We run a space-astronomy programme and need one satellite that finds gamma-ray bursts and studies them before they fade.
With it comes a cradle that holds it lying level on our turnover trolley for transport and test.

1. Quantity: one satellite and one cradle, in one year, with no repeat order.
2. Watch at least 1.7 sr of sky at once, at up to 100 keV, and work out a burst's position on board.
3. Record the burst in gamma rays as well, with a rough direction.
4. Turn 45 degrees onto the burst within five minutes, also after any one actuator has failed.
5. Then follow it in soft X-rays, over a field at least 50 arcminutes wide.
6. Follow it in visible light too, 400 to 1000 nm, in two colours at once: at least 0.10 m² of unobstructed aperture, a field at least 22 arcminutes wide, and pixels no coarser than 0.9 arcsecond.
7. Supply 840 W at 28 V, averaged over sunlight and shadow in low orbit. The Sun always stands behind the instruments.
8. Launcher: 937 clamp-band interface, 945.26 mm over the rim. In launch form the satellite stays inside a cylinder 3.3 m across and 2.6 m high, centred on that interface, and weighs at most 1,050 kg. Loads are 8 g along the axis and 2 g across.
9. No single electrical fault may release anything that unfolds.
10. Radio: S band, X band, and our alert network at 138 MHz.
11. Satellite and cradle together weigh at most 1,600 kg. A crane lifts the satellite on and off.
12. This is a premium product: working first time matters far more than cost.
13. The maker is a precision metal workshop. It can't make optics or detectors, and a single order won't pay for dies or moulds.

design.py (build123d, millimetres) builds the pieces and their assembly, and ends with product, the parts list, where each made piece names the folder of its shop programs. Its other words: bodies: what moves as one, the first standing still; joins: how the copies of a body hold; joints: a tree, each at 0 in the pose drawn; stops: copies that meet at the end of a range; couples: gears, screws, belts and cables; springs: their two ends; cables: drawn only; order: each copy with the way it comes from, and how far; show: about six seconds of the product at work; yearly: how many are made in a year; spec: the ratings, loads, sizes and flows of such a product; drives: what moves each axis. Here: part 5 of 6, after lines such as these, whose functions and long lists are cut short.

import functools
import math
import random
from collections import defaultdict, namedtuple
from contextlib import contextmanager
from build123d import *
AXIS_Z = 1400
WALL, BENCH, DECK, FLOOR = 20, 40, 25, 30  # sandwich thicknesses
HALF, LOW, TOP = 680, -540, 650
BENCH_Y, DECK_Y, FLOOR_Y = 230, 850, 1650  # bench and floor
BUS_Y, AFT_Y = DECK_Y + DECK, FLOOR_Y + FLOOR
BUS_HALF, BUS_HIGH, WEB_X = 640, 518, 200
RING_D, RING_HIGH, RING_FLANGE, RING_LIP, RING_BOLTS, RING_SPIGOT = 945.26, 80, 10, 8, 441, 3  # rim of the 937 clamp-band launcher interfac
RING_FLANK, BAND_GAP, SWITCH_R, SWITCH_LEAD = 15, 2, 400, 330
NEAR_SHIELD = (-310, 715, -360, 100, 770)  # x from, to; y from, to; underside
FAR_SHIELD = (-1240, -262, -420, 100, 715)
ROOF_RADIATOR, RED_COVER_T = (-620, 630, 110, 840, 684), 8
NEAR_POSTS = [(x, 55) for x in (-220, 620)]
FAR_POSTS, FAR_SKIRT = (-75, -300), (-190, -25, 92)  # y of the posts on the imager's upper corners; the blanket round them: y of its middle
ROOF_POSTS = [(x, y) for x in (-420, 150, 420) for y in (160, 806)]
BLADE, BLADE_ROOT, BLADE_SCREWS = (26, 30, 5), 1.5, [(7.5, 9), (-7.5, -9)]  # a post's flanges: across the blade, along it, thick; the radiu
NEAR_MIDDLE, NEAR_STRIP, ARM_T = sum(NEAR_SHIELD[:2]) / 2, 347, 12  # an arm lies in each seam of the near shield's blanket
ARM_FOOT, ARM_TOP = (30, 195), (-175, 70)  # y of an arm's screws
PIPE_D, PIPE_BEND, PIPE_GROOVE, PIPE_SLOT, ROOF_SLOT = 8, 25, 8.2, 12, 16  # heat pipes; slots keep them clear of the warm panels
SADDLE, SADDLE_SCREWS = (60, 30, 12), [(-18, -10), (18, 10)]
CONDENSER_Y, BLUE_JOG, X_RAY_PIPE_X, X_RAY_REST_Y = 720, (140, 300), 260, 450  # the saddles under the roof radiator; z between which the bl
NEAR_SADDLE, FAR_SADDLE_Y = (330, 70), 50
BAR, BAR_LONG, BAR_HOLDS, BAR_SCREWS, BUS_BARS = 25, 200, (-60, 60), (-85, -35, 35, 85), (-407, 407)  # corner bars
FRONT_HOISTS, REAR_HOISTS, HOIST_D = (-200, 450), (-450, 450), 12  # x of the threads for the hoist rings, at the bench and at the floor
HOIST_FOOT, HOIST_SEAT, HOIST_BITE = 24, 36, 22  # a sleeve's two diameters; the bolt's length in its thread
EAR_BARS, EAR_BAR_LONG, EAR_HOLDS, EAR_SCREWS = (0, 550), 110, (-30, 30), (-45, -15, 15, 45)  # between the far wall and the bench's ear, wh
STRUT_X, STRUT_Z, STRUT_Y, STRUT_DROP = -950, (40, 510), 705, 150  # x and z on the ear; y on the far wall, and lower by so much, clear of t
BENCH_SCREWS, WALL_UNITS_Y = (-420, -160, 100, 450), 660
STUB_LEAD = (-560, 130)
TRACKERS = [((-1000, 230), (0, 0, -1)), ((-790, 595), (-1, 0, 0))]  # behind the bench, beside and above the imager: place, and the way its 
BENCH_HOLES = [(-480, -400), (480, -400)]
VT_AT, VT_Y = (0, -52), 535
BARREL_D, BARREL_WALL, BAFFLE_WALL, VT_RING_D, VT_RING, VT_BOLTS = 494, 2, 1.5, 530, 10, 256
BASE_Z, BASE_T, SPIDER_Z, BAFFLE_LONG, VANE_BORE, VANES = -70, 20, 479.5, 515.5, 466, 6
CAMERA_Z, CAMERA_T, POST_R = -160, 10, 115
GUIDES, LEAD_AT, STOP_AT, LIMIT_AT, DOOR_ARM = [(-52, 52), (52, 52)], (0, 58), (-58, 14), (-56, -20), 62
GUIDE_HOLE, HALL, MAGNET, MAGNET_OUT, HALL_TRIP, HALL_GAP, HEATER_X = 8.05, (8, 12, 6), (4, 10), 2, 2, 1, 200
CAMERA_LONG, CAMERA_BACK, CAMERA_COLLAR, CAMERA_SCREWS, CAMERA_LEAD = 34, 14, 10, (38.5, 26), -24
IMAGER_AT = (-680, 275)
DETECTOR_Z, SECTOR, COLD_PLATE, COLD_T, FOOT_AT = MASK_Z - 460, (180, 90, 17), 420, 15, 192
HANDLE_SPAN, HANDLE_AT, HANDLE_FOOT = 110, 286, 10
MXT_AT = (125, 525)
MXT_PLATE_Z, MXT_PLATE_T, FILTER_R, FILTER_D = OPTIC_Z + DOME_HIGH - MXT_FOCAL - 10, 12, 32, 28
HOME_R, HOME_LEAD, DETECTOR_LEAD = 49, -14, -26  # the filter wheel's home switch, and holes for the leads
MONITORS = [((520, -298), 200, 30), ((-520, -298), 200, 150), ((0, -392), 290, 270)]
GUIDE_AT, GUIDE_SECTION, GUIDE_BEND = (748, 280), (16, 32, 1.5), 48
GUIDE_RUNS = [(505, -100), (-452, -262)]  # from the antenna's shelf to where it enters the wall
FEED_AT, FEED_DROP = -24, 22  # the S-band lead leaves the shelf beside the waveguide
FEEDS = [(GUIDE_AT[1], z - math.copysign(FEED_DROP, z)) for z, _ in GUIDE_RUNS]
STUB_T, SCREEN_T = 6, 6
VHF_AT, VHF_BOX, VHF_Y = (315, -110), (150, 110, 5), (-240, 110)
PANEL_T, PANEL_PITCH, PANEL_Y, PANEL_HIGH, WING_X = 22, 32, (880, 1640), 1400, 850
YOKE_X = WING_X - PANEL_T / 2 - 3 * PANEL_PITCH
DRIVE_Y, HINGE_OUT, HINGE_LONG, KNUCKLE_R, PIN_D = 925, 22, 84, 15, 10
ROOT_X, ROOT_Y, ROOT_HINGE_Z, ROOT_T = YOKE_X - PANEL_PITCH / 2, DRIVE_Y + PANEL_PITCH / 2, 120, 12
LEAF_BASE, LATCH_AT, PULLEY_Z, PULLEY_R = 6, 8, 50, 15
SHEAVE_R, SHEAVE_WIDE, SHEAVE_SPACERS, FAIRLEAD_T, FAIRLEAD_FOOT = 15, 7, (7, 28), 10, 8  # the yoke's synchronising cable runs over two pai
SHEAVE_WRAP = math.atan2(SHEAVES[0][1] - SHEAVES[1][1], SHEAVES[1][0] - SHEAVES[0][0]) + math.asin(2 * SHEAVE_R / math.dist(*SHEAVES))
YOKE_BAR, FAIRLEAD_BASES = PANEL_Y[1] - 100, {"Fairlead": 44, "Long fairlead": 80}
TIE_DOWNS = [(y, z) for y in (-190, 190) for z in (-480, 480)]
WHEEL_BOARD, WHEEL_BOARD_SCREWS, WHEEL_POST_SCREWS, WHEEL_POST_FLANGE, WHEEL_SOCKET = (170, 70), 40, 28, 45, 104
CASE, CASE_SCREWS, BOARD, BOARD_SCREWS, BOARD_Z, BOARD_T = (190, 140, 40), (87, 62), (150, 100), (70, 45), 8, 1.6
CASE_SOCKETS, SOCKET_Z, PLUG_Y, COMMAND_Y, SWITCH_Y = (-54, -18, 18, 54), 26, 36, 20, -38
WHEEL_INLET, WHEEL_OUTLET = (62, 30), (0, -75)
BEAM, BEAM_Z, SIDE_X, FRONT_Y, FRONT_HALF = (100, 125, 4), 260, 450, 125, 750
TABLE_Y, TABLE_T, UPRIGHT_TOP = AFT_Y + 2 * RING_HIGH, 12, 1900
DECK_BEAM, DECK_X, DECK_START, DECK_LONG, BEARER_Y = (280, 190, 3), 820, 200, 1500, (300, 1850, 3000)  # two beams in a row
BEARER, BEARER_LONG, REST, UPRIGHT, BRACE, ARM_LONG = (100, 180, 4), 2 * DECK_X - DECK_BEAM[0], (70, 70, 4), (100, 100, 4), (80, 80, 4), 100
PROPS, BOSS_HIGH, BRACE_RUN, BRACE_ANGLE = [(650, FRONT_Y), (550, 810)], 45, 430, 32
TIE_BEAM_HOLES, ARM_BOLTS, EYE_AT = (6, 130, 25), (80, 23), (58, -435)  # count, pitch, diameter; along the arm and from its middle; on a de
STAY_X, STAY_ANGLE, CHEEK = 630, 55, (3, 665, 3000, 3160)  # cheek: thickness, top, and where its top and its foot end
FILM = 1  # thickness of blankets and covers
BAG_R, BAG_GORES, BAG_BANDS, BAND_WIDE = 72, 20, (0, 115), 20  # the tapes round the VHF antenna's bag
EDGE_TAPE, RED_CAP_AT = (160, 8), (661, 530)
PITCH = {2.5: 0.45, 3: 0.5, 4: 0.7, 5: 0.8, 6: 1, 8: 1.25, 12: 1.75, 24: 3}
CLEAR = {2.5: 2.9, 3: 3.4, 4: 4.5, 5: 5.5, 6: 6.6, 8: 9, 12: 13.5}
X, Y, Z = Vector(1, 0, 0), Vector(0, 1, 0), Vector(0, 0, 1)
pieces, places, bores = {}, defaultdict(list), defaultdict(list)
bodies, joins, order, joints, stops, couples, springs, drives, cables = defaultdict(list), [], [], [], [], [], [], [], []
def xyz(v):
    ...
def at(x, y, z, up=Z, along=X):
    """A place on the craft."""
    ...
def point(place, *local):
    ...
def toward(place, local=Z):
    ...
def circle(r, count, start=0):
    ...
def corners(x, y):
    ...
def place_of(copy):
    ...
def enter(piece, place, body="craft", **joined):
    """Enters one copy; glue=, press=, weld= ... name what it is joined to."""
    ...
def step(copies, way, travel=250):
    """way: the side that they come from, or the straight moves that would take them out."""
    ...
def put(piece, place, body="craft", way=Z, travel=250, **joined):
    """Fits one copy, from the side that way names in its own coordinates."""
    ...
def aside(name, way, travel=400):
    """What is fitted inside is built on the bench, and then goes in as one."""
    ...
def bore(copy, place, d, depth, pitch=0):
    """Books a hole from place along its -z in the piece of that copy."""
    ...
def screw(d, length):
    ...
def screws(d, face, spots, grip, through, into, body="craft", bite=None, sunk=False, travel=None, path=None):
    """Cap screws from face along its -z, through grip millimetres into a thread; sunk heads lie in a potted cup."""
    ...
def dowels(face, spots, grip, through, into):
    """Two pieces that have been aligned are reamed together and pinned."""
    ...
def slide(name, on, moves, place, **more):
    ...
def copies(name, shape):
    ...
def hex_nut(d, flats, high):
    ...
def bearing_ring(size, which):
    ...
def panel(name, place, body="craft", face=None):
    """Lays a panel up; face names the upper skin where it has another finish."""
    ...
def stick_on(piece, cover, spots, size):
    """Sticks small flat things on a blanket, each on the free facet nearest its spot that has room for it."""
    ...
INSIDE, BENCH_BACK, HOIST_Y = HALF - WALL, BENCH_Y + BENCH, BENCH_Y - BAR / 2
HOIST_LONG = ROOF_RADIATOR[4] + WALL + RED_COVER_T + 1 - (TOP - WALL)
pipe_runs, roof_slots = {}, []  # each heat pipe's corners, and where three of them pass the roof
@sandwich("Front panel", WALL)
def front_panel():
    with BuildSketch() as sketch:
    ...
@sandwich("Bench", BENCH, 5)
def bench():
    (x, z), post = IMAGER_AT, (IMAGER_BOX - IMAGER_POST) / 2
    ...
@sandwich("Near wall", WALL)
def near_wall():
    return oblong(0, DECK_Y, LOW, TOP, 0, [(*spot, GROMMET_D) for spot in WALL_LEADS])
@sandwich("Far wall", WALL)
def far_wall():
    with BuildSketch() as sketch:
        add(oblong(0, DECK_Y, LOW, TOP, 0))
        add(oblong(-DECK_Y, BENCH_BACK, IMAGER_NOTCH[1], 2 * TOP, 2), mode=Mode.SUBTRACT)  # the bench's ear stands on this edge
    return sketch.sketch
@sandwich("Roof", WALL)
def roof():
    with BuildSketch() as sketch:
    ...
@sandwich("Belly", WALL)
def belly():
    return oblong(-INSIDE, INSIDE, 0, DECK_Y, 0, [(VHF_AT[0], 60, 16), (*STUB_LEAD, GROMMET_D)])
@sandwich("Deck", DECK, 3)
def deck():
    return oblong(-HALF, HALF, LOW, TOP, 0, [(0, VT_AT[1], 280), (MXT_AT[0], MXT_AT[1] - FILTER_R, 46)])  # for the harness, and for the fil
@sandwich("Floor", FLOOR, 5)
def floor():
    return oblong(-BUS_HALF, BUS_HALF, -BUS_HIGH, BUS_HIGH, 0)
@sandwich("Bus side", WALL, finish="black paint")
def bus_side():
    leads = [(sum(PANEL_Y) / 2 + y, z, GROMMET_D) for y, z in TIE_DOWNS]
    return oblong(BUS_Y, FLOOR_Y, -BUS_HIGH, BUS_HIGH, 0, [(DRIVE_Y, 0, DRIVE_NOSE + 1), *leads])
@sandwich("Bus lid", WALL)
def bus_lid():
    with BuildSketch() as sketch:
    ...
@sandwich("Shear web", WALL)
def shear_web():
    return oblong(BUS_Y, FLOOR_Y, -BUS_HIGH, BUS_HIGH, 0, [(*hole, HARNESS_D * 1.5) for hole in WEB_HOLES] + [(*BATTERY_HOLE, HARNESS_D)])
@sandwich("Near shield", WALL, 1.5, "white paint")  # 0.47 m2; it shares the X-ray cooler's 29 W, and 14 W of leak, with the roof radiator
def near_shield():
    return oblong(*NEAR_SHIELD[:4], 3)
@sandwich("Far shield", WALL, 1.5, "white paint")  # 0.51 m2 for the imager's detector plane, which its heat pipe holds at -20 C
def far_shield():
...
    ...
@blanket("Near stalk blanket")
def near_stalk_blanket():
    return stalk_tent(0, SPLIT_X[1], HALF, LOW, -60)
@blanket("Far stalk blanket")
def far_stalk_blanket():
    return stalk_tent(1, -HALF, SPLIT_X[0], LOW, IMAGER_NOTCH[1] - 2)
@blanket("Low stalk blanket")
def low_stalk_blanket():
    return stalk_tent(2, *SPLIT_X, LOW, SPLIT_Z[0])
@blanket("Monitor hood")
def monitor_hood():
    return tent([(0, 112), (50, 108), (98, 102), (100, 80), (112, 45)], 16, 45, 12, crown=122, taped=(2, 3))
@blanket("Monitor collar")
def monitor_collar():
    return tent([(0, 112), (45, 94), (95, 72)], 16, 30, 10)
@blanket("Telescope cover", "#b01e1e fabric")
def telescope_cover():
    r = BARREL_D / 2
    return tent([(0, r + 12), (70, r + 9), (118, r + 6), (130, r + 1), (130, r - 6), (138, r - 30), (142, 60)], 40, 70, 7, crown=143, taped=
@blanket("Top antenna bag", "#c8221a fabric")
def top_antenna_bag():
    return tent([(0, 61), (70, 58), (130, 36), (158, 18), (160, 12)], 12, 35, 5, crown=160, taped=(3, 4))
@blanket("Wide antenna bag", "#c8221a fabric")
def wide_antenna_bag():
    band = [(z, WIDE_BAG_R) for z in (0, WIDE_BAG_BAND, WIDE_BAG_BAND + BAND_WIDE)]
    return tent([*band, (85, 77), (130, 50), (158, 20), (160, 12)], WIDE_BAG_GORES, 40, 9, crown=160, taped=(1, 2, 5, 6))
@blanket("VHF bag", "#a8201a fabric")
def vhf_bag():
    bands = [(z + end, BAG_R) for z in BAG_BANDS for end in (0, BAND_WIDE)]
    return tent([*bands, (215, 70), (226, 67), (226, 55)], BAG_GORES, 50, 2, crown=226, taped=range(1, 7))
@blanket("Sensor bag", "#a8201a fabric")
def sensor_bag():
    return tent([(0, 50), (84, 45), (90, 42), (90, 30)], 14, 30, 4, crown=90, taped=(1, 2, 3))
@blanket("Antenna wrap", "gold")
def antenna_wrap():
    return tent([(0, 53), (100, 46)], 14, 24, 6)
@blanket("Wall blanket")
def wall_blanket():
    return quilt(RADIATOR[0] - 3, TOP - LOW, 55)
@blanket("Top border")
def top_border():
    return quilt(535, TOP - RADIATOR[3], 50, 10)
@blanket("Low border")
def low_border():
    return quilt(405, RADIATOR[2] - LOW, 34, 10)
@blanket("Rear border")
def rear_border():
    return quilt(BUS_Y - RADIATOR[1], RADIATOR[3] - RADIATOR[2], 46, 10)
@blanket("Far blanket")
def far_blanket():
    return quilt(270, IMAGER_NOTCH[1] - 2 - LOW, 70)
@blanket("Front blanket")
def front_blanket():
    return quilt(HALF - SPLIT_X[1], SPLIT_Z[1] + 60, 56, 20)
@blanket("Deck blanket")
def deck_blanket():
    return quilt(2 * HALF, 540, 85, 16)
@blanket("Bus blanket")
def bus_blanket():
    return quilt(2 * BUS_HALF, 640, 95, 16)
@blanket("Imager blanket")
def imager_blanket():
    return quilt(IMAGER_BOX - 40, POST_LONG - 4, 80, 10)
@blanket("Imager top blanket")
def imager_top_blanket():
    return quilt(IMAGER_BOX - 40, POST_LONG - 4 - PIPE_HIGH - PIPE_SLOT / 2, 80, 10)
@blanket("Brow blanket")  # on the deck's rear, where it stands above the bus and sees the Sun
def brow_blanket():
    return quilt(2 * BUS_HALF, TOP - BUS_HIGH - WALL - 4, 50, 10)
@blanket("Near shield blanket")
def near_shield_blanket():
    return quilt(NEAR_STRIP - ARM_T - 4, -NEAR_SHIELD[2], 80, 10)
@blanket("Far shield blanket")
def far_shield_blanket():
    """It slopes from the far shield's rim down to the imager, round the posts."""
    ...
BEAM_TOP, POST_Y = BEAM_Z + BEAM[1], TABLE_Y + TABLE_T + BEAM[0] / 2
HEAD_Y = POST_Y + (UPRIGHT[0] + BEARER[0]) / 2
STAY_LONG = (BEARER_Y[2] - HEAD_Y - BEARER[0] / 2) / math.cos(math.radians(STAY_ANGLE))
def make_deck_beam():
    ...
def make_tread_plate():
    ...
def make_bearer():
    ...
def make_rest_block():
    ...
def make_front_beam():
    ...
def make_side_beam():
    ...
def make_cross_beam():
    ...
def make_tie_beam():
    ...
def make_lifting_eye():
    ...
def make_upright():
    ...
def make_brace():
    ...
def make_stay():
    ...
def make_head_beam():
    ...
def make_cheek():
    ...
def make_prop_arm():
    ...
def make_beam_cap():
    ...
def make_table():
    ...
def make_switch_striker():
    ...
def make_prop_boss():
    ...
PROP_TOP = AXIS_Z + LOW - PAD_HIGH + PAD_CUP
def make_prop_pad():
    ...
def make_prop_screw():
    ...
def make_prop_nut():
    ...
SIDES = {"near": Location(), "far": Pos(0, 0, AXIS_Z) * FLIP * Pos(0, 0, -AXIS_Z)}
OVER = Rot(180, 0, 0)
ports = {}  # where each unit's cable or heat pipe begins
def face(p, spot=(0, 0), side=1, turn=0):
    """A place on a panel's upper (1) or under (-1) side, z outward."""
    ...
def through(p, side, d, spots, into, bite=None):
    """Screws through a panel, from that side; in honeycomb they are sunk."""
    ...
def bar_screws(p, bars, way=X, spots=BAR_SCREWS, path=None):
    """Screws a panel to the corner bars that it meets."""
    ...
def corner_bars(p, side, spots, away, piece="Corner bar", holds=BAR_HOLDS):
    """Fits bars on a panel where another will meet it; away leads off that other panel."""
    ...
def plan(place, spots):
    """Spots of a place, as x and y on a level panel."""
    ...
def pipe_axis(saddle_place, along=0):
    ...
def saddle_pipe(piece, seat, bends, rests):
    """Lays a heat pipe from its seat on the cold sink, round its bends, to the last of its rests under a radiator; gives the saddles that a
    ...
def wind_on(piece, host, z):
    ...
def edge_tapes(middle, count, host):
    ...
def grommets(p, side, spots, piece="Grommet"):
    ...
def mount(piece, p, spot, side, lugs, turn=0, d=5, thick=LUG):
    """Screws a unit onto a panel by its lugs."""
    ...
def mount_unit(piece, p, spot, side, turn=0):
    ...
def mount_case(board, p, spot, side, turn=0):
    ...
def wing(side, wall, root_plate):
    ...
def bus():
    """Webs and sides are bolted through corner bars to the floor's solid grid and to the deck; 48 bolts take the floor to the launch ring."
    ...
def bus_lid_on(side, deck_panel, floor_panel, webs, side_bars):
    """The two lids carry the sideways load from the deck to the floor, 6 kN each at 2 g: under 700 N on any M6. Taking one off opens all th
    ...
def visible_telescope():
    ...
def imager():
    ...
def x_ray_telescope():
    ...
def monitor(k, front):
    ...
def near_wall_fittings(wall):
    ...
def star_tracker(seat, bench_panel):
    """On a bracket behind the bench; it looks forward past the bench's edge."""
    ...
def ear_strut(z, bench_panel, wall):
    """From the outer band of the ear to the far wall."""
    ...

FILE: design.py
def heat_pipes(holds):
    """Each cooler's pipe, with its saddles on, goes in from the rear through a slot in the roof; the radiators are then lowered onto the saddles."""
    top, spot = ROOF_RADIATOR[4] - PIPE_GROOVE / 2, lambda *p: point(at(*p))
    aft = pipe_axis(ports["sink", "red"][0]).Y
    for name, piece in (("X-ray", "X-ray heat pipe"), ("red", "Red heat pipe"), ("blue", "Blue heat pipe")):
        seat, sink = ports["sink", name]
        x, y, z = pipe_axis(seat) - Z * AXIS_Z
        if name == "X-ray":
            x, ahead = X_RAY_PIPE_X, NEAR_SADDLE[1]
            bends = [spot(x, y, z), spot(x, y, top), spot(x, ahead, top), spot(x, ahead, NEAR_SHIELD[4] - PIPE_GROOVE / 2)]
            rests = {"Roof radiator": at(x, X_RAY_REST_Y, ROOF_RADIATOR[4], -Z, -Y), "Near shield": at(*NEAR_SADDLE, NEAR_SHIELD[4], -Z, X)}
        else:
            bends, y = [spot(x, y, BLUE_JOG[0]), spot(x, aft, BLUE_JOG[1])] * (name == "blue") + [spot(x, aft, top)], aft
            rests = {"Roof radiator": at(x, CONDENSER_Y, ROOF_RADIATOR[4], -Z, -Y)}
        roof_slots.append((round(x, 1), round(y, 1)))
        with aside(name + " heat pipe", [toward(seat) * 3.5, Y * DECK_Y]):  # over the heads of the camera's screws
            first, *saddles = saddle_pipe(piece, seat, bends, list(rests.values()))
        screws(4, seat * Pos(0, 0, SADDLE[2]), SADDLE_SCREWS, SADDLE[2], first, sink)
        for (radiator, rest), block in zip(rests.items(), saddles):
            holds[radiator].append((4, plan(rest, SADDLE_SCREWS), block))

def payload():
    """The bench is bolted to corner bars on the four walls, and those to the deck; its instruments are dowelled to it."""
    bench_panel = panel("Bench", at(0, BENCH_BACK, 0, -Y))
    ear_bars = corner_bars(bench_panel, -1, [(-INSIDE, z) for z in EAR_BARS], X, "Ear bar", EAR_HOLDS)
    with aside("visible telescope", -Y, 1000):
        flange = visible_telescope()
    seat = face(bench_panel, VT_AT) * Pos(0, 0, VT_RING)
    screws(6, seat, circle(VT_RING_D / 2 + 20, 8, 22.5), VT_RING, flange, bench_panel.core)
    dowels(seat, circle(VT_RING_D / 2 + 20, 2), VT_RING, flange, bench_panel.core)
    with aside("imager", -Y):
        base, far_holds = imager()
    through(bench_panel, -1, 6, [(IMAGER_AT[0] + x, IMAGER_AT[1] + z) for x, z in IMAGER_HOLDS], base, 6)
    dowels(face(bench_panel, IMAGER_AT, -1), [(-250, 250), (250, -250)], BENCH, bench_panel.core, base)
    for piece, spot, turn in (("Telescope electronics", (490, 420), 0), ("Telescope electronics", (490, 220), 0), ("Telescope electronics", (490, 20), 0),
                              ("Telescope electronics", (490, -180), 0), ("Trigger computer", (-490, -210), 0), ("X-ray data unit", (-200, 470), 90)):
        mount_unit(piece, bench_panel, spot, -1, turn)
    mount_case("Stepper board", bench_panel, (-250, -420), -1, 180)
    mount_case("Cooler board", bench_panel, (250, -420), -1, 180)
    bench_y, aft = BENCH_Y + BENCH / 2, []
    with aside("belly", -Z):
        belly_panel = panel("Belly", at(0, 0, LOW))
        bars = corner_bars(belly_panel, 1, [(-400, BENCH_Y), (400, BENCH_Y)], -Y)
        aft += corner_bars(belly_panel, 1, [(-400, DECK_Y), (400, DECK_Y)], -Y)
        grommets(belly_panel, 1, [STUB_LEAD])
        mount_unit("Monitor electronics", belly_panel, (-420, 660), 1)
        boom = put("VHF boom", at(VHF_AT[0], VHF_Y[0], LOW - VHF_BOX[1] / 2, Y), way=Y)
        through(belly_panel, 1, 5, [(VHF_AT[0] + x, 65 + y) for x, y in corners(45, 25)], boom, 5)
        grommets(belly_panel, 1, [(VHF_AT[0], 60)], "Wide grommet")
    bar_screws(bench_panel, bars)
    through(belly_panel, -1, 5, [(x, bench_y) for x in (-100, 100)], bench_panel.core)
    with aside("front panel", -Y, 700):
        front = panel("Front panel", at(0, WALL, 0, -Y))
    through(belly_panel, -1, 5, [(x, WALL / 2) for x in (-380, 150, 560)], front.core)
    with aside("X-ray telescope", Z):
        flange = x_ray_telescope()
    through(bench_panel, -1, 6, [(MXT_AT[0] + x, MXT_AT[1] + z) for x, z in ((-128, -40), (128, -40), (-70, -128), (70, -128))], flange, 6)
    dowels(place_of(flange) * Pos(0, 0, 10), [(-128, 40), (128, 40)], 10, flange, bench_panel.core)
    with aside("roof", Z):
        roof_panel = panel("Roof", at(0, 0, TOP - WALL))
        bars = corner_bars(roof_panel, -1, [(x, BENCH_Y) for x in FRONT_HOISTS], -Y, "Hoist bar")
        for bar, x in zip(bars, FRONT_HOISTS):
            bore(bar, at(x, HOIST_Y, TOP - WALL), HOIST_D, BAR, PITCH[HOIST_D])
        aft += corner_bars(roof_panel, -1, [(-400, DECK_Y), (400, DECK_Y)], -Y)
        holds = {"Far shield": far_holds, "Near shield": [], "Roof radiator": []}  # under each radiator: thread, spots, and the copy that has them
        middle = sum(y for _, y in ROOF_POSTS) / len(ROOF_POSTS)  # the roof's blades all face this point, toward which the radiator shrinks
        blades = [("Near shield", "Long post", spot, 0) for spot in NEAR_POSTS] + [("Roof radiator", "Roof post", (x, y), math.atan2(y - middle, x)) for x, y in ROOF_POSTS]
        for shield, piece, spot, turn in blades:
            seat = face(roof_panel, spot, 1, math.degrees(turn))
            holds[shield].append((5, plan(seat, BLADE_SCREWS), put(piece, seat)))
            through(roof_panel, -1, *holds[shield][-1], bite=BLADE[2])
        for x in (NEAR_MIDDLE - NEAR_STRIP / 2, NEAR_MIDDLE + NEAR_STRIP / 2):
            arm = put("Shield arm", at(x - ARM_T / 2, 0, TOP, X, Y), way=Y)
            through(roof_panel, -1, 6, [(x, y) for y in ARM_FOOT], arm)
            holds["Near shield"].append((6, [(x, y) for y in ARM_TOP], arm))
    bar_screws(bench_panel, bars)
    through(roof_panel, 1, 5, [(-560, bench_y)], bench_panel.core)
    through(roof_panel, 1, 5, [(x, WALL / 2) for x in (-120, 450)], front.core)
    walls = {}
    for side, piece, sign in (("near", "Near wall", 1), ("far", "Far wall", -1)):
        with aside(side + " wall", sign * X, 600):
            wall = walls[side] = panel(piece, at(sign * (HALF - WALL / 2) - WALL / 2, 0, 0, X, Y))
            bars = corner_bars(wall, -sign, [(BENCH_Y, z) for z in ((-300, 100, 450) if sign > 0 else (-300,))], -Y)
            aft += corner_bars(wall, -sign, [(DECK_Y, z) for z in ((-350, 400) if sign > 0 else (-350, -125, 175, 400))], -Y)
            if sign > 0:
                near_wall_fittings(wall)
                mount_unit("Payload power unit", wall, (WALL_UNITS_Y, -90), -sign, 90)
            mount_unit("Payload computer", wall, (WALL_UNITS_Y, 270), -sign, 90)
            mount_unit("Heater controller", wall, (WALL_UNITS_Y, -380 if sign > 0 else -90), -sign, 90)
        bar_screws(bench_panel, bars, path=[Y * 220, X * (-200 if sign > 0 else 80), Y * 500])  # in past the units on the wall
        through(wall, sign, 5, [(bench_y, z) for z in BENCH_SCREWS if sign > 0 or z < 0], bench_panel.core)
        through(wall, sign, 5, [(WALL / 2, z) for z in (-450, -150, 450) if sign > 0 or z < 0], front.core)
        for lid, z in ((belly_panel, LOW + WALL / 2), (roof_panel, TOP - WALL / 2)):
            through(wall, sign, 5, [(y, z) for y in (350, 780)], lid.core)
    bar_screws(walls["far"], ear_bars, spots=EAR_SCREWS)
    put("Far mirror film", walls["far"].place * Pos(0, 0, -FILM / 2), way=-Z, travel=20, glue=walls["far"].under)
    put("Ear blanket", bench_panel.place * Pos(0, 0, -FILM), way=-Z, travel=900, glue=bench_panel.under)
    beside, above = (at(x, BENCH_BACK, z, Y, Vector(way)) for (x, z), way in TRACKERS)
    star_tracker(beside, bench_panel)  # in this order, each screw has room for its key
    for z in STRUT_Z:
        ear_strut(z, bench_panel, walls["far"])
    star_tracker(above, bench_panel)
    put("Deck blanket", face(roof_panel, (0, 515)), glue=roof_panel.over)
    heat_pipes(holds)
    return front, roof_panel, belly_panel, walls, holds, boom, aft


def radiators(holds):
    shields = {}
    for piece, z in (("Far shield", FAR_SHIELD[4]), ("Roof radiator", ROOF_RADIATOR[4]), ("Near shield", NEAR_SHIELD[4])):
        with aside(piece.lower(), Z):
            shield = shields[piece] = panel(piece, at(0, 0, z))
            under = lambda spot: face(shield, spot, -1)
            if piece == "Far shield":
                stick_on("Tape", put("Far shield blanket", under((IMAGER_AT[0], FAR_SKIRT[0])), glue=shield.under), [(x, 215, 20) for x in range(-500, 420, 130)], 32)
                edge_tapes(at(sum(FAR_SHIELD[:2]) / 2, FAR_SHIELD[2], z + WALL - 6, -Y), 6, shield.core)
            elif piece == "Near shield":
                for k in (-1, 0, 1):
                    strip = put("Near shield blanket", under((NEAR_MIDDLE + k * NEAR_STRIP, NEAR_SHIELD[2] / 2)), glue=shield.under)
                    stick_on("Tape", strip, [(-80, 140, 0), (80, 140, 0)] + [(110, y, 0) for y in (-120, -30, 60) if k == 1], 36)
                edge_tapes(at(NEAR_SHIELD[1], sum(NEAR_SHIELD[2:4]) / 2 - 60, z + WALL - 6, X, Y), 2, shield.core)
        for d, spots, hold in holds[piece]:
            through(shield, 1, d, spots, hold, bite=BLADE[2] if d == 5 else None)
    x0, x1, y0, y1, _ = ROOF_RADIATOR
    mount("Roof cover", shields["Roof radiator"], (0, 0), 1, [(x, y) for x in (x0 + 50, x1 - 50) for y in (y0 + 150, y1 - 80)], thick=RED_COVER_T)
    x0, x1, y0, y1, _ = NEAR_SHIELD
    cover = mount("Shield cover", shields["Near shield"], (0, 0), 1, [(x, y) for x in (x0 + 50, x1 - 130) for y in (y0 + 40, y1 - 110)], thick=10)
    edge_tapes(face(shields["Near shield"], ((x0 + x1 - 20) / 2, y0 - 25)) * Pos(0, 0, 5) * Rot(90, 0, 0), 6, cover)
    grip = face(shields["Near shield"], (x1 - 36, -170), 1, 90) * Pos(0, 0, 10)
    screws(4, grip * Pos(0, 0, HANDLE_FOOT), [(-HANDLE_SPAN / 2, 0), (HANDLE_SPAN / 2, 0)], HANDLE_FOOT, put("Handle", grip), cover)


def outer_fittings(front, belly_panel, walls, holds, boom):
    for k in range(len(MONITORS)):
        monitor(k, front)
    covers = {name: put(name, face(front, spot), travel=600, glue=front.over) for name, spot in (("Telescope blanket", VT_AT), ("X-ray blanket", MXT_AT), ("Front blanket", (540, 87.5)))}
    radiators(holds)
    put("Boom cap", at(VHF_AT[0], VHF_Y[0], LOW - VHF_BOX[1] / 2, -Y), glue=boom)
    hang = at(*VHF_AT, LOW - VHF_BOX[1], -Z)
    antenna = put("VHF antenna", hang)
    screws(4, hang * Pos(0, 0, 5), circle(71, 4, 45), 5, antenna, boom, bite=5, travel=280)
    bore(boom, hang, 12, VHF_BOX[2])
    bag = put("VHF bag", hang * Pos(0, 0, 26), glue=antenna)
    for z in BAG_BANDS:
        wind_on("Bag band", bag, z)
    seat = at(VHF_AT[0] - 20, VHF_Y[0] + 36, LOW)
    screws(4, seat * Pos(0, 0, 5), circle(23, 2, 39), 5, put("Disc antenna", seat), boom, bite=5)
    for mouth in (seat, at(VHF_AT[0], 60, LOW)):
        bore(boom, mouth, 16, VHF_BOX[2])
    seat = at(STUB_LEAD[0], 0, LOW, Z, Y)
    with aside("stub antenna", -Z, 100):
        bracket = put("Stub bracket", seat)
        nose = seat * Pos(0, 0, -74) * Rot(0, -90, 0)
        antenna = put("Stub antenna", nose)
        screws(4, nose * Pos(0, 0, -STUB_T) * OVER, circle(26, 3), STUB_T, bracket, antenna)
        bore(bracket, nose, 12, STUB_T)
    screws(5, seat * Pos(52, 0, -STUB_T) * OVER, corners(24, 35), STUB_T, bracket, belly_panel.core)
    put("Top antenna bag", nose * Pos(0, 0, 10), glue=antenna)
    for side, sign in (("near", 1), ("far", -1)):
        wall = walls[side]
        outer = wall.over if sign > 0 else wall.under
        for piece, spot in [("Top border", (607.5, 562.5)), ("Low border", (672.5, -490))] + ([("Wall blanket", (111, 55)), ("Rear border", (805, 17.5))] if sign > 0 else [("Far blanket", (135, -306))]):
            covers[side, piece] = put(piece, face(wall, spot, sign), glue=outer)
    put("Deck blanket", face(belly_panel, (0, 460), -1), glue=belly_panel.under)
    stick_on("Tape", covers["X-ray blanket"], [(450 - 60 * k, 170, 40 + 55 * k) for k in range(4)] + [(440 - 55 * k, -150 + 70 * k, 40 + 55 * k) for k in range(4)]
             + [(500, y, 10) for y in (-200, -80, 40, 140)] + [(x, -250, 60) for x in (-60, 90, 240)]
             + [(270 - 30 * k, 60, 150 + 45 * k) for k in range(3)] + [(330, -220, 45), (-120, -200, 200), (-230, -60, 220)], 36)
    stick_on("Tape", "Imager blanket-1", [(x, y, 0) for x in (-200, 0, 200) for y in (130, 230)], 36)
    stick_on("Target", covers["Front blanket"], [(-60, 90, 0)], 34)
    stick_on("Target", "Low stalk blanket-1", [(345, 0, 10)], 34)
    stick_on("Target", "Near stalk blanket-1", [(46, -200, 10)], 34)


def stand():
    w, h, _ = BEAM
    middle, on = BEAM_Z + h / 2, "stand"
    lying = lambda x, y, z, way: Plane((x, y, z), x_dir=Y if way.X else X, z_dir=way).location
    fore = [put("Deck beam", Pos(x, DECK_START + DECK_LONG / 2, 0), on) for x in (-DECK_X, DECK_X)]
    aft = [put("Deck beam", place_of(ahead) * Pos(0, DECK_LONG, 0), on, weld=ahead) for ahead in fore]
    for deck_beam in fore + aft:
        tread = put("Tread plate", place_of(deck_beam) * Pos(0, 0, DECK_BEAM[1]), on, glue=deck_beam)
        seat = place_of(tread) * Pos(-EYE_AT[0], EYE_AT[1], 3)
        bore(tread, seat, CLEAR[12], 3)
        bore(deck_beam, seat * Pos(0, 0, -3), CLEAR[12], DECK_BEAM[2])
        put("Lifting eye", seat, on, travel=40)
        put("Nut M12", seat * Pos(0, 0, -3 - DECK_BEAM[2]) * OVER, on, travel=40)
    *bearers, tail = [put("Bearer", lying(-BEARER_LONG / 2, y, BEARER[1] / 2, X), on, Y, weld=fore if y < DECK_START + DECK_LONG else aft) for y in BEARER_Y]
    rests = {x: [put("Rest block", Pos(x, y, BEARER[1]), on, weld=bearer) for y, bearer in zip(BEARER_Y, bearers)] for x in (-SIDE_X, SIDE_X)}
    beams = {x: put("Side beam", lying(x, FRONT_Y + w / 2, middle, Y), on, -Y, weld=rests[x]) for x in rests}
    front = put("Front beam", lying(-FRONT_HALF, FRONT_Y, middle, X), on, Y, weld=beams.values())
    for y in (PROPS[1][1], 1300, POST_Y):
        put("Cross beam", lying(w / 2 - SIDE_X, y, middle, X), on, Y, weld=beams.values())
    uprights = [put("Upright", Pos(x, POST_Y, BEAM_TOP), on, weld=beams[x]) for x in beams]
    tie, _ = (put(piece, lying(w / 2 - SIDE_X, POST_Y, z, X), on, X, weld=uprights) for piece, z in (("Tie beam", 600), ("Cross beam", UPRIGHT_TOP - h / 2)))
    count, pitch, d = TIE_BEAM_HOLES
    for k in range(count):
        bore(tie, lying(pitch * (k - (count - 1) / 2), POST_Y - w / 2, 580, -Y), d, BEAM[2])
    hosts, b = {}, math.radians(STAY_ANGLE)
    head = put("Head beam", lying(-BEARER_LONG / 2, HEAD_Y, BEARER[1] + STAY_LONG * math.sin(b), X), on, X, weld=uprights)
    for x, upright in zip(beams, uprights):
        sign, a = math.copysign(1, x), math.radians(BRACE_ANGLE)
        put("Cheek", lying(x + sign * (w + CHEEK[0]) / 2 - CHEEK[0] / 2, 0, 0, X), on, sign * Z, 60, weld=[upright, beams[x], tail])
        put("Stay", Plane((sign * STAY_X, BEARER_Y[2], BEARER[1]), x_dir=(0, math.sin(b), math.cos(b)), z_dir=(0, -math.cos(b), math.sin(b))).location, on, X, weld=[tail, head])
        put("Brace", Plane((x, POST_Y - w / 2 - BRACE_RUN, BEAM_TOP), x_dir=(0, -math.sin(a), math.cos(a)), z_dir=(0, math.cos(a), math.sin(a))).location, on, X, weld=[beams[x], upright])
        arm = put("Prop arm", lying(x + sign * w / 2, PROPS[1][1], middle, sign * X), on, weld=beams[x])
        for y in (-ARM_BOLTS[1], ARM_BOLTS[1]):
            mouth = place_of(arm) * Plane((-w / 2, y, ARM_BOLTS[0]), x_dir=Y, z_dir=-X).location
            bore(arm, mouth, CLEAR[12], BEAM[2])
            put(screw(12, 20), mouth, on, travel=30)
            step([enter("Nut M12", mouth * Pos(0, 0, -BEAM[2]) * OVER, on)], [toward(mouth) * -20, sign * X * 100])
        put("Beam cap", place_of(arm) * Pos(0, 0, ARM_LONG), on, weld=arm)
        put("Beam cap", lying(sign * FRONT_HALF, FRONT_Y, middle, sign * X), on, weld=front)
        hosts.update({(sign * x, y): host for (x, y), host in zip(PROPS, (front, arm))})
    table = put("Table", at(0, TABLE_Y + TABLE_T, 0, -Y), on, weld=uprights)
    for z in (SWITCH_R, -SWITCH_R):
        put("Switch striker", at(0, TABLE_Y, z, -Y), on, weld=table)
    bosses = {spot: put("Prop boss", Pos(*spot, BEAM_TOP), on, weld=host) for spot, host in hosts.items()}
    for spot, boss in bosses.items():
        for z in (BEAM_TOP, BEAM_Z + BEAM[2]):
            bore(hosts[spot], Pos(*spot, z), 25, BEAM[2])
        bore(boss, Pos(*spot, BEAM_TOP + BOSS_HIGH), 24, BOSS_HIGH, 3)
        put("Prop nut", Pos(*spot, BEAM_TOP + BOSS_HIGH), on)
        put("Prop pad", Pos(*spot, PROP_TOP), on, travel=40, rests=put("Prop screw", Pos(*spot, PROP_TOP), on, travel=400))
    seat = at(0, TABLE_Y, 0, -Y)
    adapter = put("Adapter ring", seat, on)
    screws(8, seat * Pos(0, 0, RING_FLANGE), circle(RING_BOLTS, 12, 15), RING_FLANGE, adapter, table, on, bite=10)
    return adapter


def lay_out():
    adapter = stand()
    with aside("observatory", [-Y * (RING_SPIGOT + 2), Z * 1500]):
        deck_panel, floor_panel, webs, sides, side_bars, roots = bus()
        with aside("payload module", -Y):
            front, roof_panel, belly_panel, walls, holds, boom, bars = payload()
        bar_screws(deck_panel, bars)
        for sign, wall in zip((1, -1), walls.values()):
            through(deck_panel, -1, 5, [(sign * (HALF - WALL / 2), z) for z in (-130, 130)], wall.core)
        for lid, z in ((belly_panel, LOW + WALL / 2), (roof_panel, TOP - WALL / 2)):
            through(deck_panel, -1, 5, [(x, z) for x in (-100, 100)], lid.core)
        outer_fittings(front, belly_panel, walls, holds, boom)
        for side in SIDES:
            bus_lid_on(side, deck_panel, floor_panel, webs, side_bars)
        put("Brow blanket", face(deck_panel, (0, (TOP + BUS_HIGH + WALL) / 2), -1), travel=15, glue=deck_panel.under)
        put("Red cap", face(deck_panel, RED_CAP_AT, -1), travel=40, glue=deck_panel.under)
        for side in SIDES:
            wing(side, sides[side], roots[side])
        for seat in [at(x, HOIST_Y, TOP - WALL) for x in FRONT_HOISTS] + [at(x, FLOOR_Y + FLOOR / 2, BUS_HIGH) for x in REAR_HOISTS]:  # a spreader frame keeps the four slings upright
            put("Hoist sleeve", seat, travel=HOIST_LONG + 10)
            put("Hoist ring", seat * Pos(0, 0, HOIST_LONG), travel=HOIST_LONG + HOIST_BITE + 10)
    seam = at(0, AFT_Y + RING_HIGH, 0, Y, Z)
    halves = [put("Clamp band", seam * Rot(0, 0, turn), "stand", Y, 100, clamp=[adapter, "Launch ring-1"]) for turn in (0, 180)]
    for half, other in (halves, halves[::-1]):
        screws(8, place_of(half) * Pos(RING_D / 2 + 22, 16, 0) * Rot(-90, 0, 0), [(0, 0)], 16 + BAND_GAP / 2, half, other, "stand")
    cap = at(VT_AT[0], VT_Y - SPIDER_Z - VT_RING - BAFFLE_LONG + 130, VT_AT[1], -Y)
    with aside("telescope cover", -Y):
        cover = put("Telescope cover", cap, "cover")
        put("Cover loop", cap * Pos(0, 0, 143 + FILM), "cover", sew=cover)
    slide("cover", "craft", "cover", cap, range=[0, 400], loose=True)


lay_out()
floor_fixings = [h.at[:2] for h in bores["Floor core"]]

# ---------------------------------------------------------------- harness
# Array, 44 V 19.5 A a wing: cells - wing lead - slip ring - power conditioner.
# Main rail, 28 V 32 A: two power conditioners, cross-strapped, each holding up its 25.2 V battery through a battery plug behind the floor; with the plugs out the craft is dead.
#   An umbilical socket beside each plug takes ground power to the conditioner, which charges the battery from it, and a data line to the computer.
# Platform rails, 28 V 5.2 A: each conditioner feeds a platform power unit, with a current limiter each for transmitter, transponder, memory, navigation receiver, gyro and star tracker.
#   The first also drives the three torque rods, both ways.
# Drive rails, 28 V 16 A at most: each conditioner feeds its own power board, which has a transistor switch and a fuse for each outlet.
#   Its computer commands the switches. Its own separation switch lies in their gates' return: it cuts wheels, steppers and release nuts.
#   Two wheels a board, 4.5 A each: wheel board, three half bridges with a current loop, three Hall sensors.
#   Wing drives, 0.6 A a coil, and their encoders: stepper board 1, on power board 2.
#   Focus, door and filter wheel, 0.4 A a coil, their encoders, three Hall switches and the lamps, 45 mA: stepper board 2, on power board 1.
#   Eight release nuts, 0.5 A each, heated together: each has a heater on either board. Their current passes four breaks in a row:
#   an enabling and a firing transistor, commanded apart, the arming plug and, in the return, the separation switch.
#   No axis has a brake: detent torque, gearing and the lead screw hold them.
# Payload rail, 28 V 20 A at most: payload power unit, 25 A - instrument units and cooler board (three coolers, 1.2 A each).
#   The heater controllers hold the telescope at 20 C with two heaters on its baseplate and two on its barrel, 0.5 A each; the other heaters are left out
# Each antenna reaches either transponder or transmitter through the antenna switch.
POWER, SIGNAL, COAX = "white plastic", "light grey plastic", "#b9793a plastic"


def cable(d, finish, *way, bend=None):
    """way: corners, each run of them after the name of the body that carries it. Corners are rounded to bend, or to over three diameters."""
    body, marks, through = "craft", [], []
    for item in way:
        if isinstance(item, str):
            body = item
        elif not marks or (item - marks[-1][1]).length > 0.01:
            if len(marks) > 1 and body == marks[-1][0] == marks[-2][0] and (item - marks[-1][1]).get_angle(marks[-1][1] - marks[-2][1]) < 0.1:
                marks.pop()
            marks.append((body, item))
    ways = [(b - a).normalized() for (_, a), (_, b) in zip(marks, marks[1:])]
    for (body, p), u, v in zip(marks, ways[:1] + ways, ways + ways[-1:]):
        cut = (bend or 3.1 * d) * math.tan(math.radians(u.get_angle(v)) / 2)
        through += [[body, xyz(p - u * cut), xyz(u)], [body, xyz(p + v * cut), xyz(v)]] if cut > 0.01 else [[body, xyz(p), xyz(u)]]
    cables.append({"d": d, "finish": finish, "through": through})


def lead(d, a, b, axes="", *values, side="near", finish=SIGNAL, before=()):
    """From plug a to plug b, by moves to the given x, y and z, which are those of the near side."""
    s, values = SIDES[side], iter(values)
    way = [a.position, point(a, 0, 0, 3.2 * d)]
    for move in axes.split():
        p = dict(zip("xyz", point(s, *way[-1]) - Z * AXIS_Z))
        p.update({axis: next(values) for axis in move})
        way.append(point(s * at(*p.values())))
    cable(d, finish, *before, *way, b.position + toward(b) * (way[-1] - b.position).dot(toward(b)), b.position)


def plug(unit, pin=0):
    return ports[unit] * Pos(7 * pin, 0, 0)


def inner_leads():
    for w in (ports[f"wheel {k}"] for k in (1, 2, 3, 4)):
        board, (x, y) = 16 + BOARD_T, WHEEL_OUTLET
        cable(3, POWER, *(point(w, *p) for p in ((WHEEL_SOCKET, 0, 8), (WHEEL_SOCKET, 0, 32), (92, 0, 44), (*WHEEL_INLET, 44), (*WHEEL_INLET, board))))
        cable(2, POWER, *(point(w, *p) for p in ((x, y, board), (x, y, 38), (10, -56, 38), (10, -46, 23.5), (0, -27, 23.5), (0, -27, 30))))
    for board in ("Power board", "Stepper board", "Cooler board"):
        for card in places[board]:
            wall, z = CASE[1] / 2 - 8, SOCKET_Z - BOARD_Z
            for k, x in enumerate(CASE_SOCKETS):
                cable(4, POWER, *(point(card, *p) for p in ((x, wall, z), (x, PLUG_Y, z), (x, PLUG_Y, BOARD_T))))
                if (board, k > 0) in (("Power board", False), ("Stepper board", True)):  # commands; switches and lamps
                    y = SWITCH_Y if k else COMMAND_Y
                    cable(2.5, SIGNAL, *(point(card, *p) for p in ((x, wall, z + 5), (x, y, z + 5), (x, y, BOARD_T))))

def bus_harness():
    for n, side in enumerate(SIDES, 1):
        s, d, sign = SIDES[side], ports[f"{side} wing drive"], 3 - 2 * n
        on = functools.partial(lead, side=side)
        conditioner, computer, outlet = (functools.partial(plug, f"{unit}-{n}") for unit in ("Power conditioner", "Computer", "Platform power unit"))
        supply, wheels, steppers, release = (ports[f"Power board-{n}", k] for k in range(4))
        on(8, plug(f"Battery plug-{n}", -0.6), plug(f"Battery-{n}"), "y", 1595, finish=POWER)
        on(8, plug(f"Battery plug-{n}", 0.6), conditioner(3), "y z x", 1360, 209, 412, finish=POWER)
        on(6, plug(f"Umbilical socket-{n}", -0.5), conditioner(-3), "y z x", 1370, 251, 419, finish=POWER)
        on(3, plug(f"Umbilical socket-{n}", 0.5), computer(-3.5), "y x", 1220, 430)
        on(4, plug(f"Arming plug-{n}"), release, "y x z y", 1610, 590, 54, 1091, finish=POWER)
        on(6, outlet(-3.4), conditioner(0.5), "x z", 419, 226.5, finish=POWER)
        on(3, outlet(-2.6), computer(1.5), "z x", -240.5, 430)
        for k, (unit, pin, *moves) in enumerate((("Transponder", -1, "x z y", 340, 310, 1193), ("Data transmitter", -1, "x z y", 342, -250, 1193), ("Mass memory", 1, "x", 422),
                                                 ("Navigation receiver", 1, "z y", 320, 1370), ("Gyro", 1, "y x z y x", 1570, 150, 240, 1087, 48))):
            on(3, outlet(0.6 * k - 2), plug(f"{unit}-{n}", pin), *moves, finish=POWER)
        on(8, d * Pos(0, 0, -130) * OVER, conditioner(2), "x y", 380, 1160, finish=POWER)
        on(8, conditioner(1), supply, "x y", 350, 1040, finish=POWER)
        on(3, computer(0.5), supply * Pos(0, 6, 0), "x y", 342, 1075)
        on(5, conditioner(0), computer(-3), "x", 418, finish=POWER)
        on(4, computer(-2), plug(f"Transponder-{n}"), "x", 360)
        on(4, computer(3), plug(f"Data transmitter-{n}"), "x", 390)
        on(4, computer(-1), plug(f"Gyro-{n}"), "x z y x z", 370, -140, 950, 20, 330)
        on(4, computer(2), plug(f"Mass memory-{n}"), "x y", 415, 1060)
        on(4, computer(1), plug(f"Navigation receiver-{n}"), "x y", 428, 1050)
        on(3, computer(0), plug(f"Payload computer-{n}"), "x z y x z y x z y", 350, -110, 930, 100, -10 * sign, 810, 380, 270 * sign, WALL_UNITS_Y)
        for k, moves in enumerate((("x z x y", 238, 92, 290, 1060), ("z x y", -92, 300, 1048))):
            on(5, ports[f"wheel {2 * n - 1 + k}"] * Pos(WHEEL_SOCKET, 0, -26) * OVER, wheels, *moves, finish=POWER)
        for z in (TIE_DOWNS[0][1], TIE_DOWNS[1][1]):
            fore, aft = (s * at(BUS_HALF, sum(PANEL_Y) / 2 + y, z, -X, Y) for y in (TIE_DOWNS[0][0], TIE_DOWNS[2][0]))
            on(3, aft, fore * Pos(2, 0, 0), "x", 600)
            on(3, fore * Pos(-2, 0, 0), release, "x z y x", 600, math.copysign(106, z), 975, 236)
        on(3, place_of(f"Sun sensor-{3 - n}") * OVER, computer(-1.5), "z y x z", -470, 1075, 404, -219.5)
        on(3, place_of(f"Separation switch-{n}") * Pos(0, 0, 25) * Plane((0, 13, 0), z_dir=Y).location, steppers, "z y z y z x", SWITCH_LEAD, 1600, 70, 968, 118, 236)
    switch = functools.partial(plug, "Antenna switch-1")
    lead(4, switch(-3), plug("Transponder-1", 2), "y z x y", 975, -130, 330, 1204, finish=COAX)
    lead(5, switch(2), plug("Data transmitter-1", 2), "z y x", -150, 975, 359, finish=COAX)
    lead(4, switch(-2), plug("Transponder-2", 2), "z x y x z x", -136, -144, 996, -249, -330, -329, finish=COAX)
    lead(5, switch(3), plug("Data transmitter-2", 2), "z y x", 110, 975, -351, finish=COAX)
    for n, side, motor, encoder in ((1, "near", ("x z x", 554, -125, -148), ("z y x z", -135, 984, 69, 312)), (2, "far", ("x z x y", 554, -125, 164, 960), ("z x z", -150, 135, -348))):
        d, socket = ports[f"{side} wing drive"], ports["Stepper board-1", n]
        lead(3, d * Pos(0, -28, -55) * OVER, socket, *motor, side=side)
        lead(2.5, d * Pos(0, -22, -84) * Rot(90, 0, 0), socket, *encoder, side=side)
    lead(8, plug("Power conditioner-1", -1), plug("Power conditioner-2", -1), "x z y x y", 395, 150, 975, -395, 1220, finish=POWER)
    lead(8, plug("Power conditioner-1", -2), plug("Payload power unit-1"), "x z y x z y x y", 370, 120, 935, 90, 30, 815, 400, WALL_UNITS_Y, finish=POWER)
    lead(3, plug("Computer-1", -0.5), plug("Computer-2", -0.5), "x z y x y", 400, -160, 975, -400, 1220)
    lead(3, plug("Computer-1", 3.5), switch(3.7), "z y x", -139, 944, 79)
    lead(5, ports["Power board-1", 3], ports["Power board-2", 3], "z y x y z", 143, 979, -340, 1069, 23, finish=POWER)  # each board's release circuit goes on to the other wing's nuts
    lead(5, ports["Power board-2", 2], ports["Stepper board-1", 0], "z x y x", 110, -277, 985, -164, finish=POWER)
    lead(5, ports["Power board-1", 2], ports["Stepper board-2", 0], "y z x z y xz y", 990, 128, -40, -150, 820, -196, -290, 296, finish=POWER)
    for k, moves in enumerate((("y x z x", 1580, 180, 0, 350), ("x z y x y x", 80, -120, 930, 230, 1418.2, 332), ("z x y z x y x", 430, 180, 960, 110, 220, 1422.4, 332))):
        lead(3, places["Torque rod"][k] * Pos(220, 0, 50), plug("Platform power unit-1", 2 + 0.6 * k), *moves, finish=POWER)
    for n, *moves in ((1, "x z y x y z x y x y x", -692, 135, 250, -484, 840, -110, 80, 940, 240, 1408.4, 332),
                      (2, "y z x y x y x y z x y x y x", 528, 372, -728, 250, -552, 530, -470, 840, -100, -120, 960, -270, 1408.4, -332)):
        lead(3, place_of(f"Star tracker-{n}") * Pos(0, -56, 50) * Rot(90, 0, 0) * Pos(0, 8, 0), plug(f"Platform power unit-{n}", 1.2), *moves, finish=POWER)
    lead(3, plug("Magnetometer-1"), plug("Computer-1", 2.5), "z y x y", -150, 940, 378, 1220)
    for n, *moves in ((1, "x z y x y z x y x", -700, 143, 250, -480, 744, -146, 41, 985, 442), (2, "y z x y x y z y x y z x y", 520, 380, -720, 250, -560, 490, 34, 734, -80, 945, 150, -421, 1155)):  # in through the bench's window
        lead(4, place_of(f"Star tracker-{n}") * Pos(0, -56, 50) * Rot(90, 0, 0), plug(f"Computer-{n}", -2.5), *moves)
    x_band = (("x y x y x", 640, 525, 279, 841, 87), ("x y x y x z y", 640, 811, 517, 844, 32, -179, 1087))
    s_band = (("x z y x", 640, 102, 736, 95), ("x y z y x z y", 517, 634, -307, 843, 27, -182, 1071))
    for k, ((_, z), (_, feed_z)) in enumerate(zip(GUIDE_RUNS, FEEDS)):  # X band goes on by waveguide, S band by its own lead
        lead(5, at(HALF, GUIDE_AT[1], z, -X, Y), switch(k), *x_band[k], finish=COAX)
        lead(4, place_of(f"Helix antenna-{k + 1}") * Pos(FEED_AT, 0, 0) * OVER, switch(-0.7 - 0.6 * k), "z " + s_band[k][0], feed_z, *s_band[k][1:], finish=COAX)
    lead(4, place_of("VHF antenna-1") * OVER, switch(-3.6), "z xy y z x y x y z x z y", -580, VHF_AT[0] - 3, -60, 60, -405, 460, 631, 92, 807, -330, -2, -185, 1055, finish=COAX)
    lead(4, place_of("Disc antenna-1") * OVER, plug("Navigation receiver-1", -2), "z xy y z x y x z y x z y z x y", -600, VHF_AT[0] + 3, -60, 60, -393, 480, 520, 315, -250, 814, 112, -58, 986, 160, 375, 1036, finish=COAX)
    lead(4, place_of("Stub antenna-1") * OVER, plug("Navigation receiver-2", -2), "y z x y x z y x z y z x y", STUB_LEAD[1], -412, -480, 520, -315, -250, 828, -112, -90, 985, -155, -375, 1036, finish=COAX)


def payload_harness():
    for a, b, *moves in (("Payload power unit-1", "Payload computer-1", "x", 440), ("Payload power unit-1", "Heater controller-1", "x", 450),
                         ("Payload power unit-1", "Payload computer-2", "x z y x y", 420, 310, 720, -410, WALL_UNITS_Y), ("Payload computer-2", "Heater controller-2", "x", -440),
                         ("Payload computer-1", "Telescope electronics-1", "x y", 425, 470), ("Payload computer-2", "X-ray data unit-1", "x y", -350, 470),
                         ("Payload computer-2", "Trigger computer-1", "x y", -425, 480), ("Heater controller-2", "Monitor electronics-1", "x", -434),
                         *((f"Telescope electronics-{k}", f"Telescope electronics-{k + 1}", "y", 450) for k in (1, 2, 3))):
        lead(6, plug(a, 2), plug(b, -2), *moves, finish=POWER)
    lead(5, plug("Payload power unit-1", -2), ports["Cooler board-1", 0], "x z y", 304, -280, 296, finish=POWER)
    for k, (colour, move, out) in enumerate((("red", "y", 843), ("blue", "x", 150))):
        video, cooler = (ports[colour] * Pos(x, CAMERA_LEAD, CAMERA_LONG - CAMERA_BACK) for x in (-2, 2))
        lead(3, video, plug("Telescope electronics-2", k), move + " x z y", out, 320 - 10 * k, 220, 475)
        lead(3, cooler, ports["Cooler board-1", 1 + k], move + " x z y", out, 268 - 36 * k, -285, 296)
    for n, sign, *moves in ((1, 1, "x y", 440, WALL_UNITS_Y - 20), (2, -1, "z x y", -400, -461, 436)):
        lead(2.5, place_of(f"Film heater-{n}") * Pos(0, 0, 0.5), plug(f"Heater controller-{n}", 0), "x y", 460 * sign, WALL_UNITS_Y)
        lead(2.5, place_of(f"Barrel heater-{n}") * Pos(sign * (BARREL_D + 0.7) / 2, 0, 30) * Rot(0, sign * 90, 0), plug(f"Heater controller-{n}", 1), *moves)
    camera = ports["X-ray"] * Pos(0, 0, MXT_PLATE_Z)
    for y, b, *moves in ((2, plug("X-ray data unit-1", 1), "y x y", 828, -200, 450), (-2, ports["Cooler board-1", 3], "y z x z y", 828, 380, 196, -285, 296)):
        lead(2.5, camera * Pos(DETECTOR_LEAD, y, 8.5) * OVER, b, *moves, before=[point(camera, -9.6, y, 8.5)])
    for k, (joint, *moves) in enumerate((("focus", "x z x z", 50, 110, -232, -280), ("door", "x z x", 50, -275, -268), ("filter wheel", "x z x z", 170, 330, -304, -270))):
        lead(3, ports[joint], ports["Stepper board-2", k + 1], moves[0] + " y", *moves[1:], 296)
    for k in (1, 2):
        lead(2, place_of(f"Hall switch-{k}") * Pos(-HALL[0] / 2, 0, HALL[2] / 2) * Rot(0, -90, 0), ports["Stepper board-2", 1], "x y z x y", -150, 650, -296 + 6 * k, -232, 296)
    lead(2, place_of("Hall switch-3") * Pos(0, HALL[1] / 2, HALL[2] / 2) * Rot(-90, 0, 0), ports["Stepper board-2", 3], "z y x z y", MXT_AT[1] + HOME_LEAD + 2, 820, -304, -276, 296)
    pivot = ports["telescope"] * Pos(0, -DOOR_ARM, CAMERA_Z)
    cable(1.5, SIGNAL, "door", *(point(pivot, *p) for p in ((21, 0, 14), (21, 0, 4), (21, -12, 4))), "craft", *(point(pivot, *p) for p in ((50, -24, 4), (56, -50, 4), (30, -86, 4), (-268, -86, 4))),
          point(at(-268, 691, -280)), point(at(-268, 296, -280)), ports["Stepper board-2", 2].position)
    e = ports["imager"]
    for n, sign in ((1, -1), (2, 1)):
        lead(4, plug(f"Sector electronics-{n}"), plug("Trigger computer-1", n), "x y z x y", IMAGER_AT[0] + sign * 170, 250, 96 + 14 * (n - 1), -483, 429 + 8 * n)
        for y in (-1.5, -0.5, 0.5, 1.5):
            slot = e * Pos(sign * SECTOR[0] / 2, y * SECTOR[1], DETECTOR_Z - SECTOR[2]) * OVER
            lead(2.5, plug(f"Sector electronics-{n}", -2 * sign * y), slot, "x y xz", IMAGER_AT[0] + sign * 163, 142, IMAGER_AT[0] + sign * SECTOR[0] / 2, IMAGER_AT[1] + y * SECTOR[1])
    for k in range(len(MONITORS)):
        (axis, head), x = ports["monitor", k], BENCH_HOLES[k != 1][0] - 14 * (k == 2)
        lead(5, axis * Pos(0, 0, MONITORS[k][1]) * OVER, plug("Monitor electronics-1", k), "y xz y z x y", 120, x, -388, 480 + 8 * k, -345, -420 + 7 * k, 660, before=[point(head, 0, 0, 14)])


def tangent(centre, rim, target):
    """Where a strand toward target leaves a pulley, on the side of rim."""
    r, reach = (rim - centre).length, target - centre
    side = (rim - centre - reach.normalized() * (rim - centre).dot(reach.normalized())).normalized()
    return centre + reach * (r / reach.length) ** 2 + side * r * math.sqrt(1 - (r / reach.length) ** 2)


def wing_harness(side):
    s, (links, pivots) = SIDES[side], ports[side]
    spot = lambda x, y, z: point(s * at(x, y, z))
    way = [links[0], spot(BUS_HALF - WALL - 120, DRIVE_Y, 0), spot(ROOT_X, DRIVE_Y, 0), spot(ROOT_X, ROOT_Y, 28), links[1], spot(ROOT_X, ROOT_Y, 62), spot(ROOT_X, 1060, 120),
           spot(ROOT_X, 1590, 385), spot(ROOT_X, PANEL_Y[1] + HINGE_OUT, 385)]
    for k, end in enumerate((1, 0, 1)):  # along each hinge's axis, where it twists and needs no slack
        x, y, z = YOKE_X + (k + 0.5) * PANEL_PITCH, PANEL_Y[end] + (2 * end - 1) * HINGE_OUT, 360 - 150 * k
        back = x + (PANEL_PITCH if k == 1 else 0)
        way += [spot(x, y, z), links[k + 2], spot(x, y, z - 70), spot(back, y, z - 105)] + ([spot(back, sum(PANEL_Y) / 2, z - 105)] if k == 2 else
               [spot(back, sum(PANEL_Y) - y, z - 105 - 10 * k)])
        face_x, edge = YOKE_X + (k + 1) * PANEL_PITCH + (PANEL_T / 2 + 1.6) * (-1 if k == 1 else 1), PANEL_Y[0] - 7
        cable(2, POWER, links[k + 2], spot(face_x, PANEL_Y[0] + 14, 60 - 40 * k), spot(face_x, edge, 60 - 40 * k), spot(back, edge, 60 - 40 * k), spot(back, 1000, 60 - 40 * k), spot(back, sum(PANEL_Y) / 2, z - 105))
    cable(5, POWER, *way)
    x, y = YOKE_X + 1.5 * PANEL_PITCH, PANEL_Y[0] - HINGE_OUT  # the lead of the panels' thermistors loops over the middle fold
    cable(4, POWER, links[2], spot(x - PANEL_PITCH / 2, PANEL_Y[0], 440), spot(x - PANEL_PITCH / 2, y, 440), spot(x, y, 400), links[3], spot(x, y, 290),
          spot(x + PANEL_PITCH / 2, y, 250), spot(x + PANEL_PITCH / 2, PANEL_Y[0], 250))
    # The closed cables that make the hinges open together run over the pins' heads, along the lower, upper and lower edge.
    # They hold the folds' springs back against the root's damper with 370, 245 and 125 N, from the yoke outward, and are strung to 280, 200 and 130 N: no strand goes slack.
    # The tightest strand has 465 N of the rope's 1400. Their wraps, swaged anchors and tensioners are left out
    for k, j in ((1, 1), (2, 0), (3, 1)):
        up = toward(s, Z) * (1 - 2 * j)
        a, b = (pivots[n][j] + up * PULLEY_Z for n in (k - 1, k))
        across = toward(s, X)
        for hand in (-1, 1):
            r = PULLEY_R * (2 if k == 1 else 1)
            guides = [ports["sheave", links[1], piece, hand > 0].position + (Y * math.tan(SHEAVE_WRAP / 2) - up) * SHEAVE_R * way
                      for piece, way in zip(FAIRLEAD_BASES, (1, -1)) if k == 1]
            strand = [a + across * hand * r, *guides, b + across * hand * PULLEY_R]
            cable(1.5, "stainless steel", links[k], tangent(a, strand[0], strand[1]), *guides, links[k + 1], tangent(b, strand[-1], strand[-2]), bend=SHEAVE_R)


inner_leads()
bus_harness()
payload_harness()
cable(6, "#3c6fc8 plastic", *(point(at(*p)) for p in ((HALF + FILM / 2, 315, 425), (HALF + 24, 315, 425), (HALF + 24, 530, 490), (HALF + 24, 710, 575), (HALF + 24, 815, 635), (HALF + 4, 815, 635))), bend=18)  # earthing strap
for wing_side in SIDES:
    wing_harness(wing_side)

if __name__ == "__main__":
    assembly = Compound(children=[
        *copies("Deck beam", make_deck_beam()),  # Deck beam
        *copies("Tread plate", make_tread_plate()),  # Tread plate
        *copies("Lifting eye", make_lifting_eye()),  # Lifting eye
        *copies("Nut M12", hex_nut(12, 18, 10.8)),  # Nut M12
        *copies("Bearer", make_bearer()),  # Bearer
        *copies("Rest block", make_rest_block()),  # Rest block
        *copies("Side beam", make_side_beam()),  # Side beam
        *copies("Front beam", make_front_beam()),  # Front beam
        *copies("Cross beam", make_cross_beam()),  # Cross beam
        *copies("Upright", make_upright()),  # Upright
        *copies("Tie beam", make_tie_beam()),  # Tie beam
        *copies("Head beam", make_head_beam()),  # Head beam
        *copies("Cheek", make_cheek()),  # Cheek
        *copies("Stay", make_stay()),  # Stay
        *copies("Brace", make_brace()),  # Brace
        *copies("Prop arm", make_prop_arm()),  # Prop arm
        *copies("Beam cap", make_beam_cap()),  # Beam cap
        *copies("Table", make_table()),  # Table
        *copies("Switch striker", make_switch_striker()),  # Switch striker
        *copies("Prop boss", make_prop_boss()),  # Prop boss
        *copies("Prop nut", make_prop_nut()),  # Prop nut
        *copies("Prop screw", make_prop_screw()),  # Prop screw
        *copies("Prop pad", make_prop_pad()),  # Prop pad
        *copies("Adapter ring", make_adapter_ring()),  # Adapter ring
        *copies("Floor skin", make_floor_skin()),  # Floor skin
        *copies("Floor core", make_floor_core()),  # Floor core
        *copies("Long grommet", make_long_grommet()),  # Long grommet
        *copies("Separation switch", make_separation_switch()),  # Separation switch
        *copies("Plug plate", make_plug_plate()),  # Plug plate
        *copies("Floor grommet", make_floor_grommet()),  # Floor grommet
        *copies("Battery plug", make_battery_plug()),  # Battery plug
        *copies("Umbilical socket", make_umbilical_socket()),  # Umbilical socket
        *copies("Arming plug", make_arming_plug()),  # Arming plug
        *copies("Torque rod", make_torque_rod()),  # Torque rod
        *copies("Isolator", make_isolator()),  # Isolator
        *copies("Wheel bracket", make_wheel_bracket()),  # Wheel bracket
        *copies("Wheel base", make_wheel_base()),  # Wheel base
        *copies("Bearing post", make_bearing_post()),  # Bearing post
        *copies("Bearing 6001 inner", bearing_ring("6001", "inner")),  # Bearing 6001 inner
        *copies("Bearing 6001 outer", bearing_ring("6001", "outer")),  # Bearing 6001 outer
        *copies("Bearing spacer", make_bearing_spacer()),  # Bearing spacer
        *copies("Wheel stator", make_wheel_stator()),  # Wheel stator
        *copies("Wheel shaft", make_wheel_shaft()),  # Wheel shaft
        *copies("Preload washer", make_preload_washer()),  # Preload washer
        *copies("Wheel board", make_wheel_board()),  # Wheel board
        *copies("Flywheel", make_flywheel()),  # Flywheel
        *copies("Wheel magnet ring", make_wheel_magnet_ring()),  # Wheel magnet ring
        *copies("Wheel seal", make_wheel_seal()),  # Wheel seal
        *copies("Wheel cover", make_wheel_cover()),  # Wheel cover
        *copies("Socket", make_socket()),  # Socket
        *copies("Vent plug", make_vent_plug()),  # Vent plug
        *copies("Shear web skin", make_shear_web_skin()),  # Shear web skin
        *copies("Shear web core", make_shear_web_core()),  # Shear web core
        *copies("Corner bar", make_corner_bar()),  # Corner bar
        *copies("Battery", make_battery()),  # Battery
        *copies("Gyro", make_gyro()),  # Gyro
        *copies("Transponder", make_transponder()),  # Transponder
        *copies("Data transmitter", make_data_transmitter()),  # Data transmitter
        *copies("Electronics case", make_electronics_case()),  # Electronics case
        *copies("Case socket", make_case_socket()),  # Case socket
        *copies("Power board", make_power_board()),  # Power board
        *copies("Case lid", make_case_lid()),  # Case lid
        *copies("Platform power unit", make_platform_power_unit()),  # Platform power unit
        *copies("Antenna switch", make_antenna_switch()),  # Antenna switch
        *copies("Stepper board", make_stepper_board()),  # Stepper board
        *copies("Launch ring", make_launch_ring()),  # Launch ring
        *copies("Deck skin", make_deck_skin()),  # Deck skin
        *copies("Deck core", make_deck_core()),  # Deck core
        *copies("Mass memory", make_mass_memory()),  # Mass memory
        *copies("Navigation receiver", make_navigation_receiver()),  # Navigation receiver
        *copies("Bus side skin", make_bus_side_skin()),  # Bus side skin
        *copies("Bus side core", make_bus_side_core()),  # Bus side core
        *copies("Grommet", make_grommet()),  # Grommet
        *copies("Drive housing", make_drive_housing()),  # Drive housing
        *copies("Bearing 6807 inner", bearing_ring("6807", "inner")),  # Bearing 6807 inner
        *copies("Bearing 6807 outer", bearing_ring("6807", "outer")),  # Bearing 6807 outer
        *copies("Drive shaft", make_drive_shaft()),  # Drive shaft
        *copies("Bearing retainer", make_bearing_retainer()),  # Bearing retainer
        *copies("Flexspline", make_flexspline()),  # Flexspline
        *copies("Cable tube", make_cable_tube()),  # Cable tube
        *copies("Cable grip", make_cable_grip()),  # Cable grip
        *copies("Circular spline", make_circular_spline()),  # Circular spline
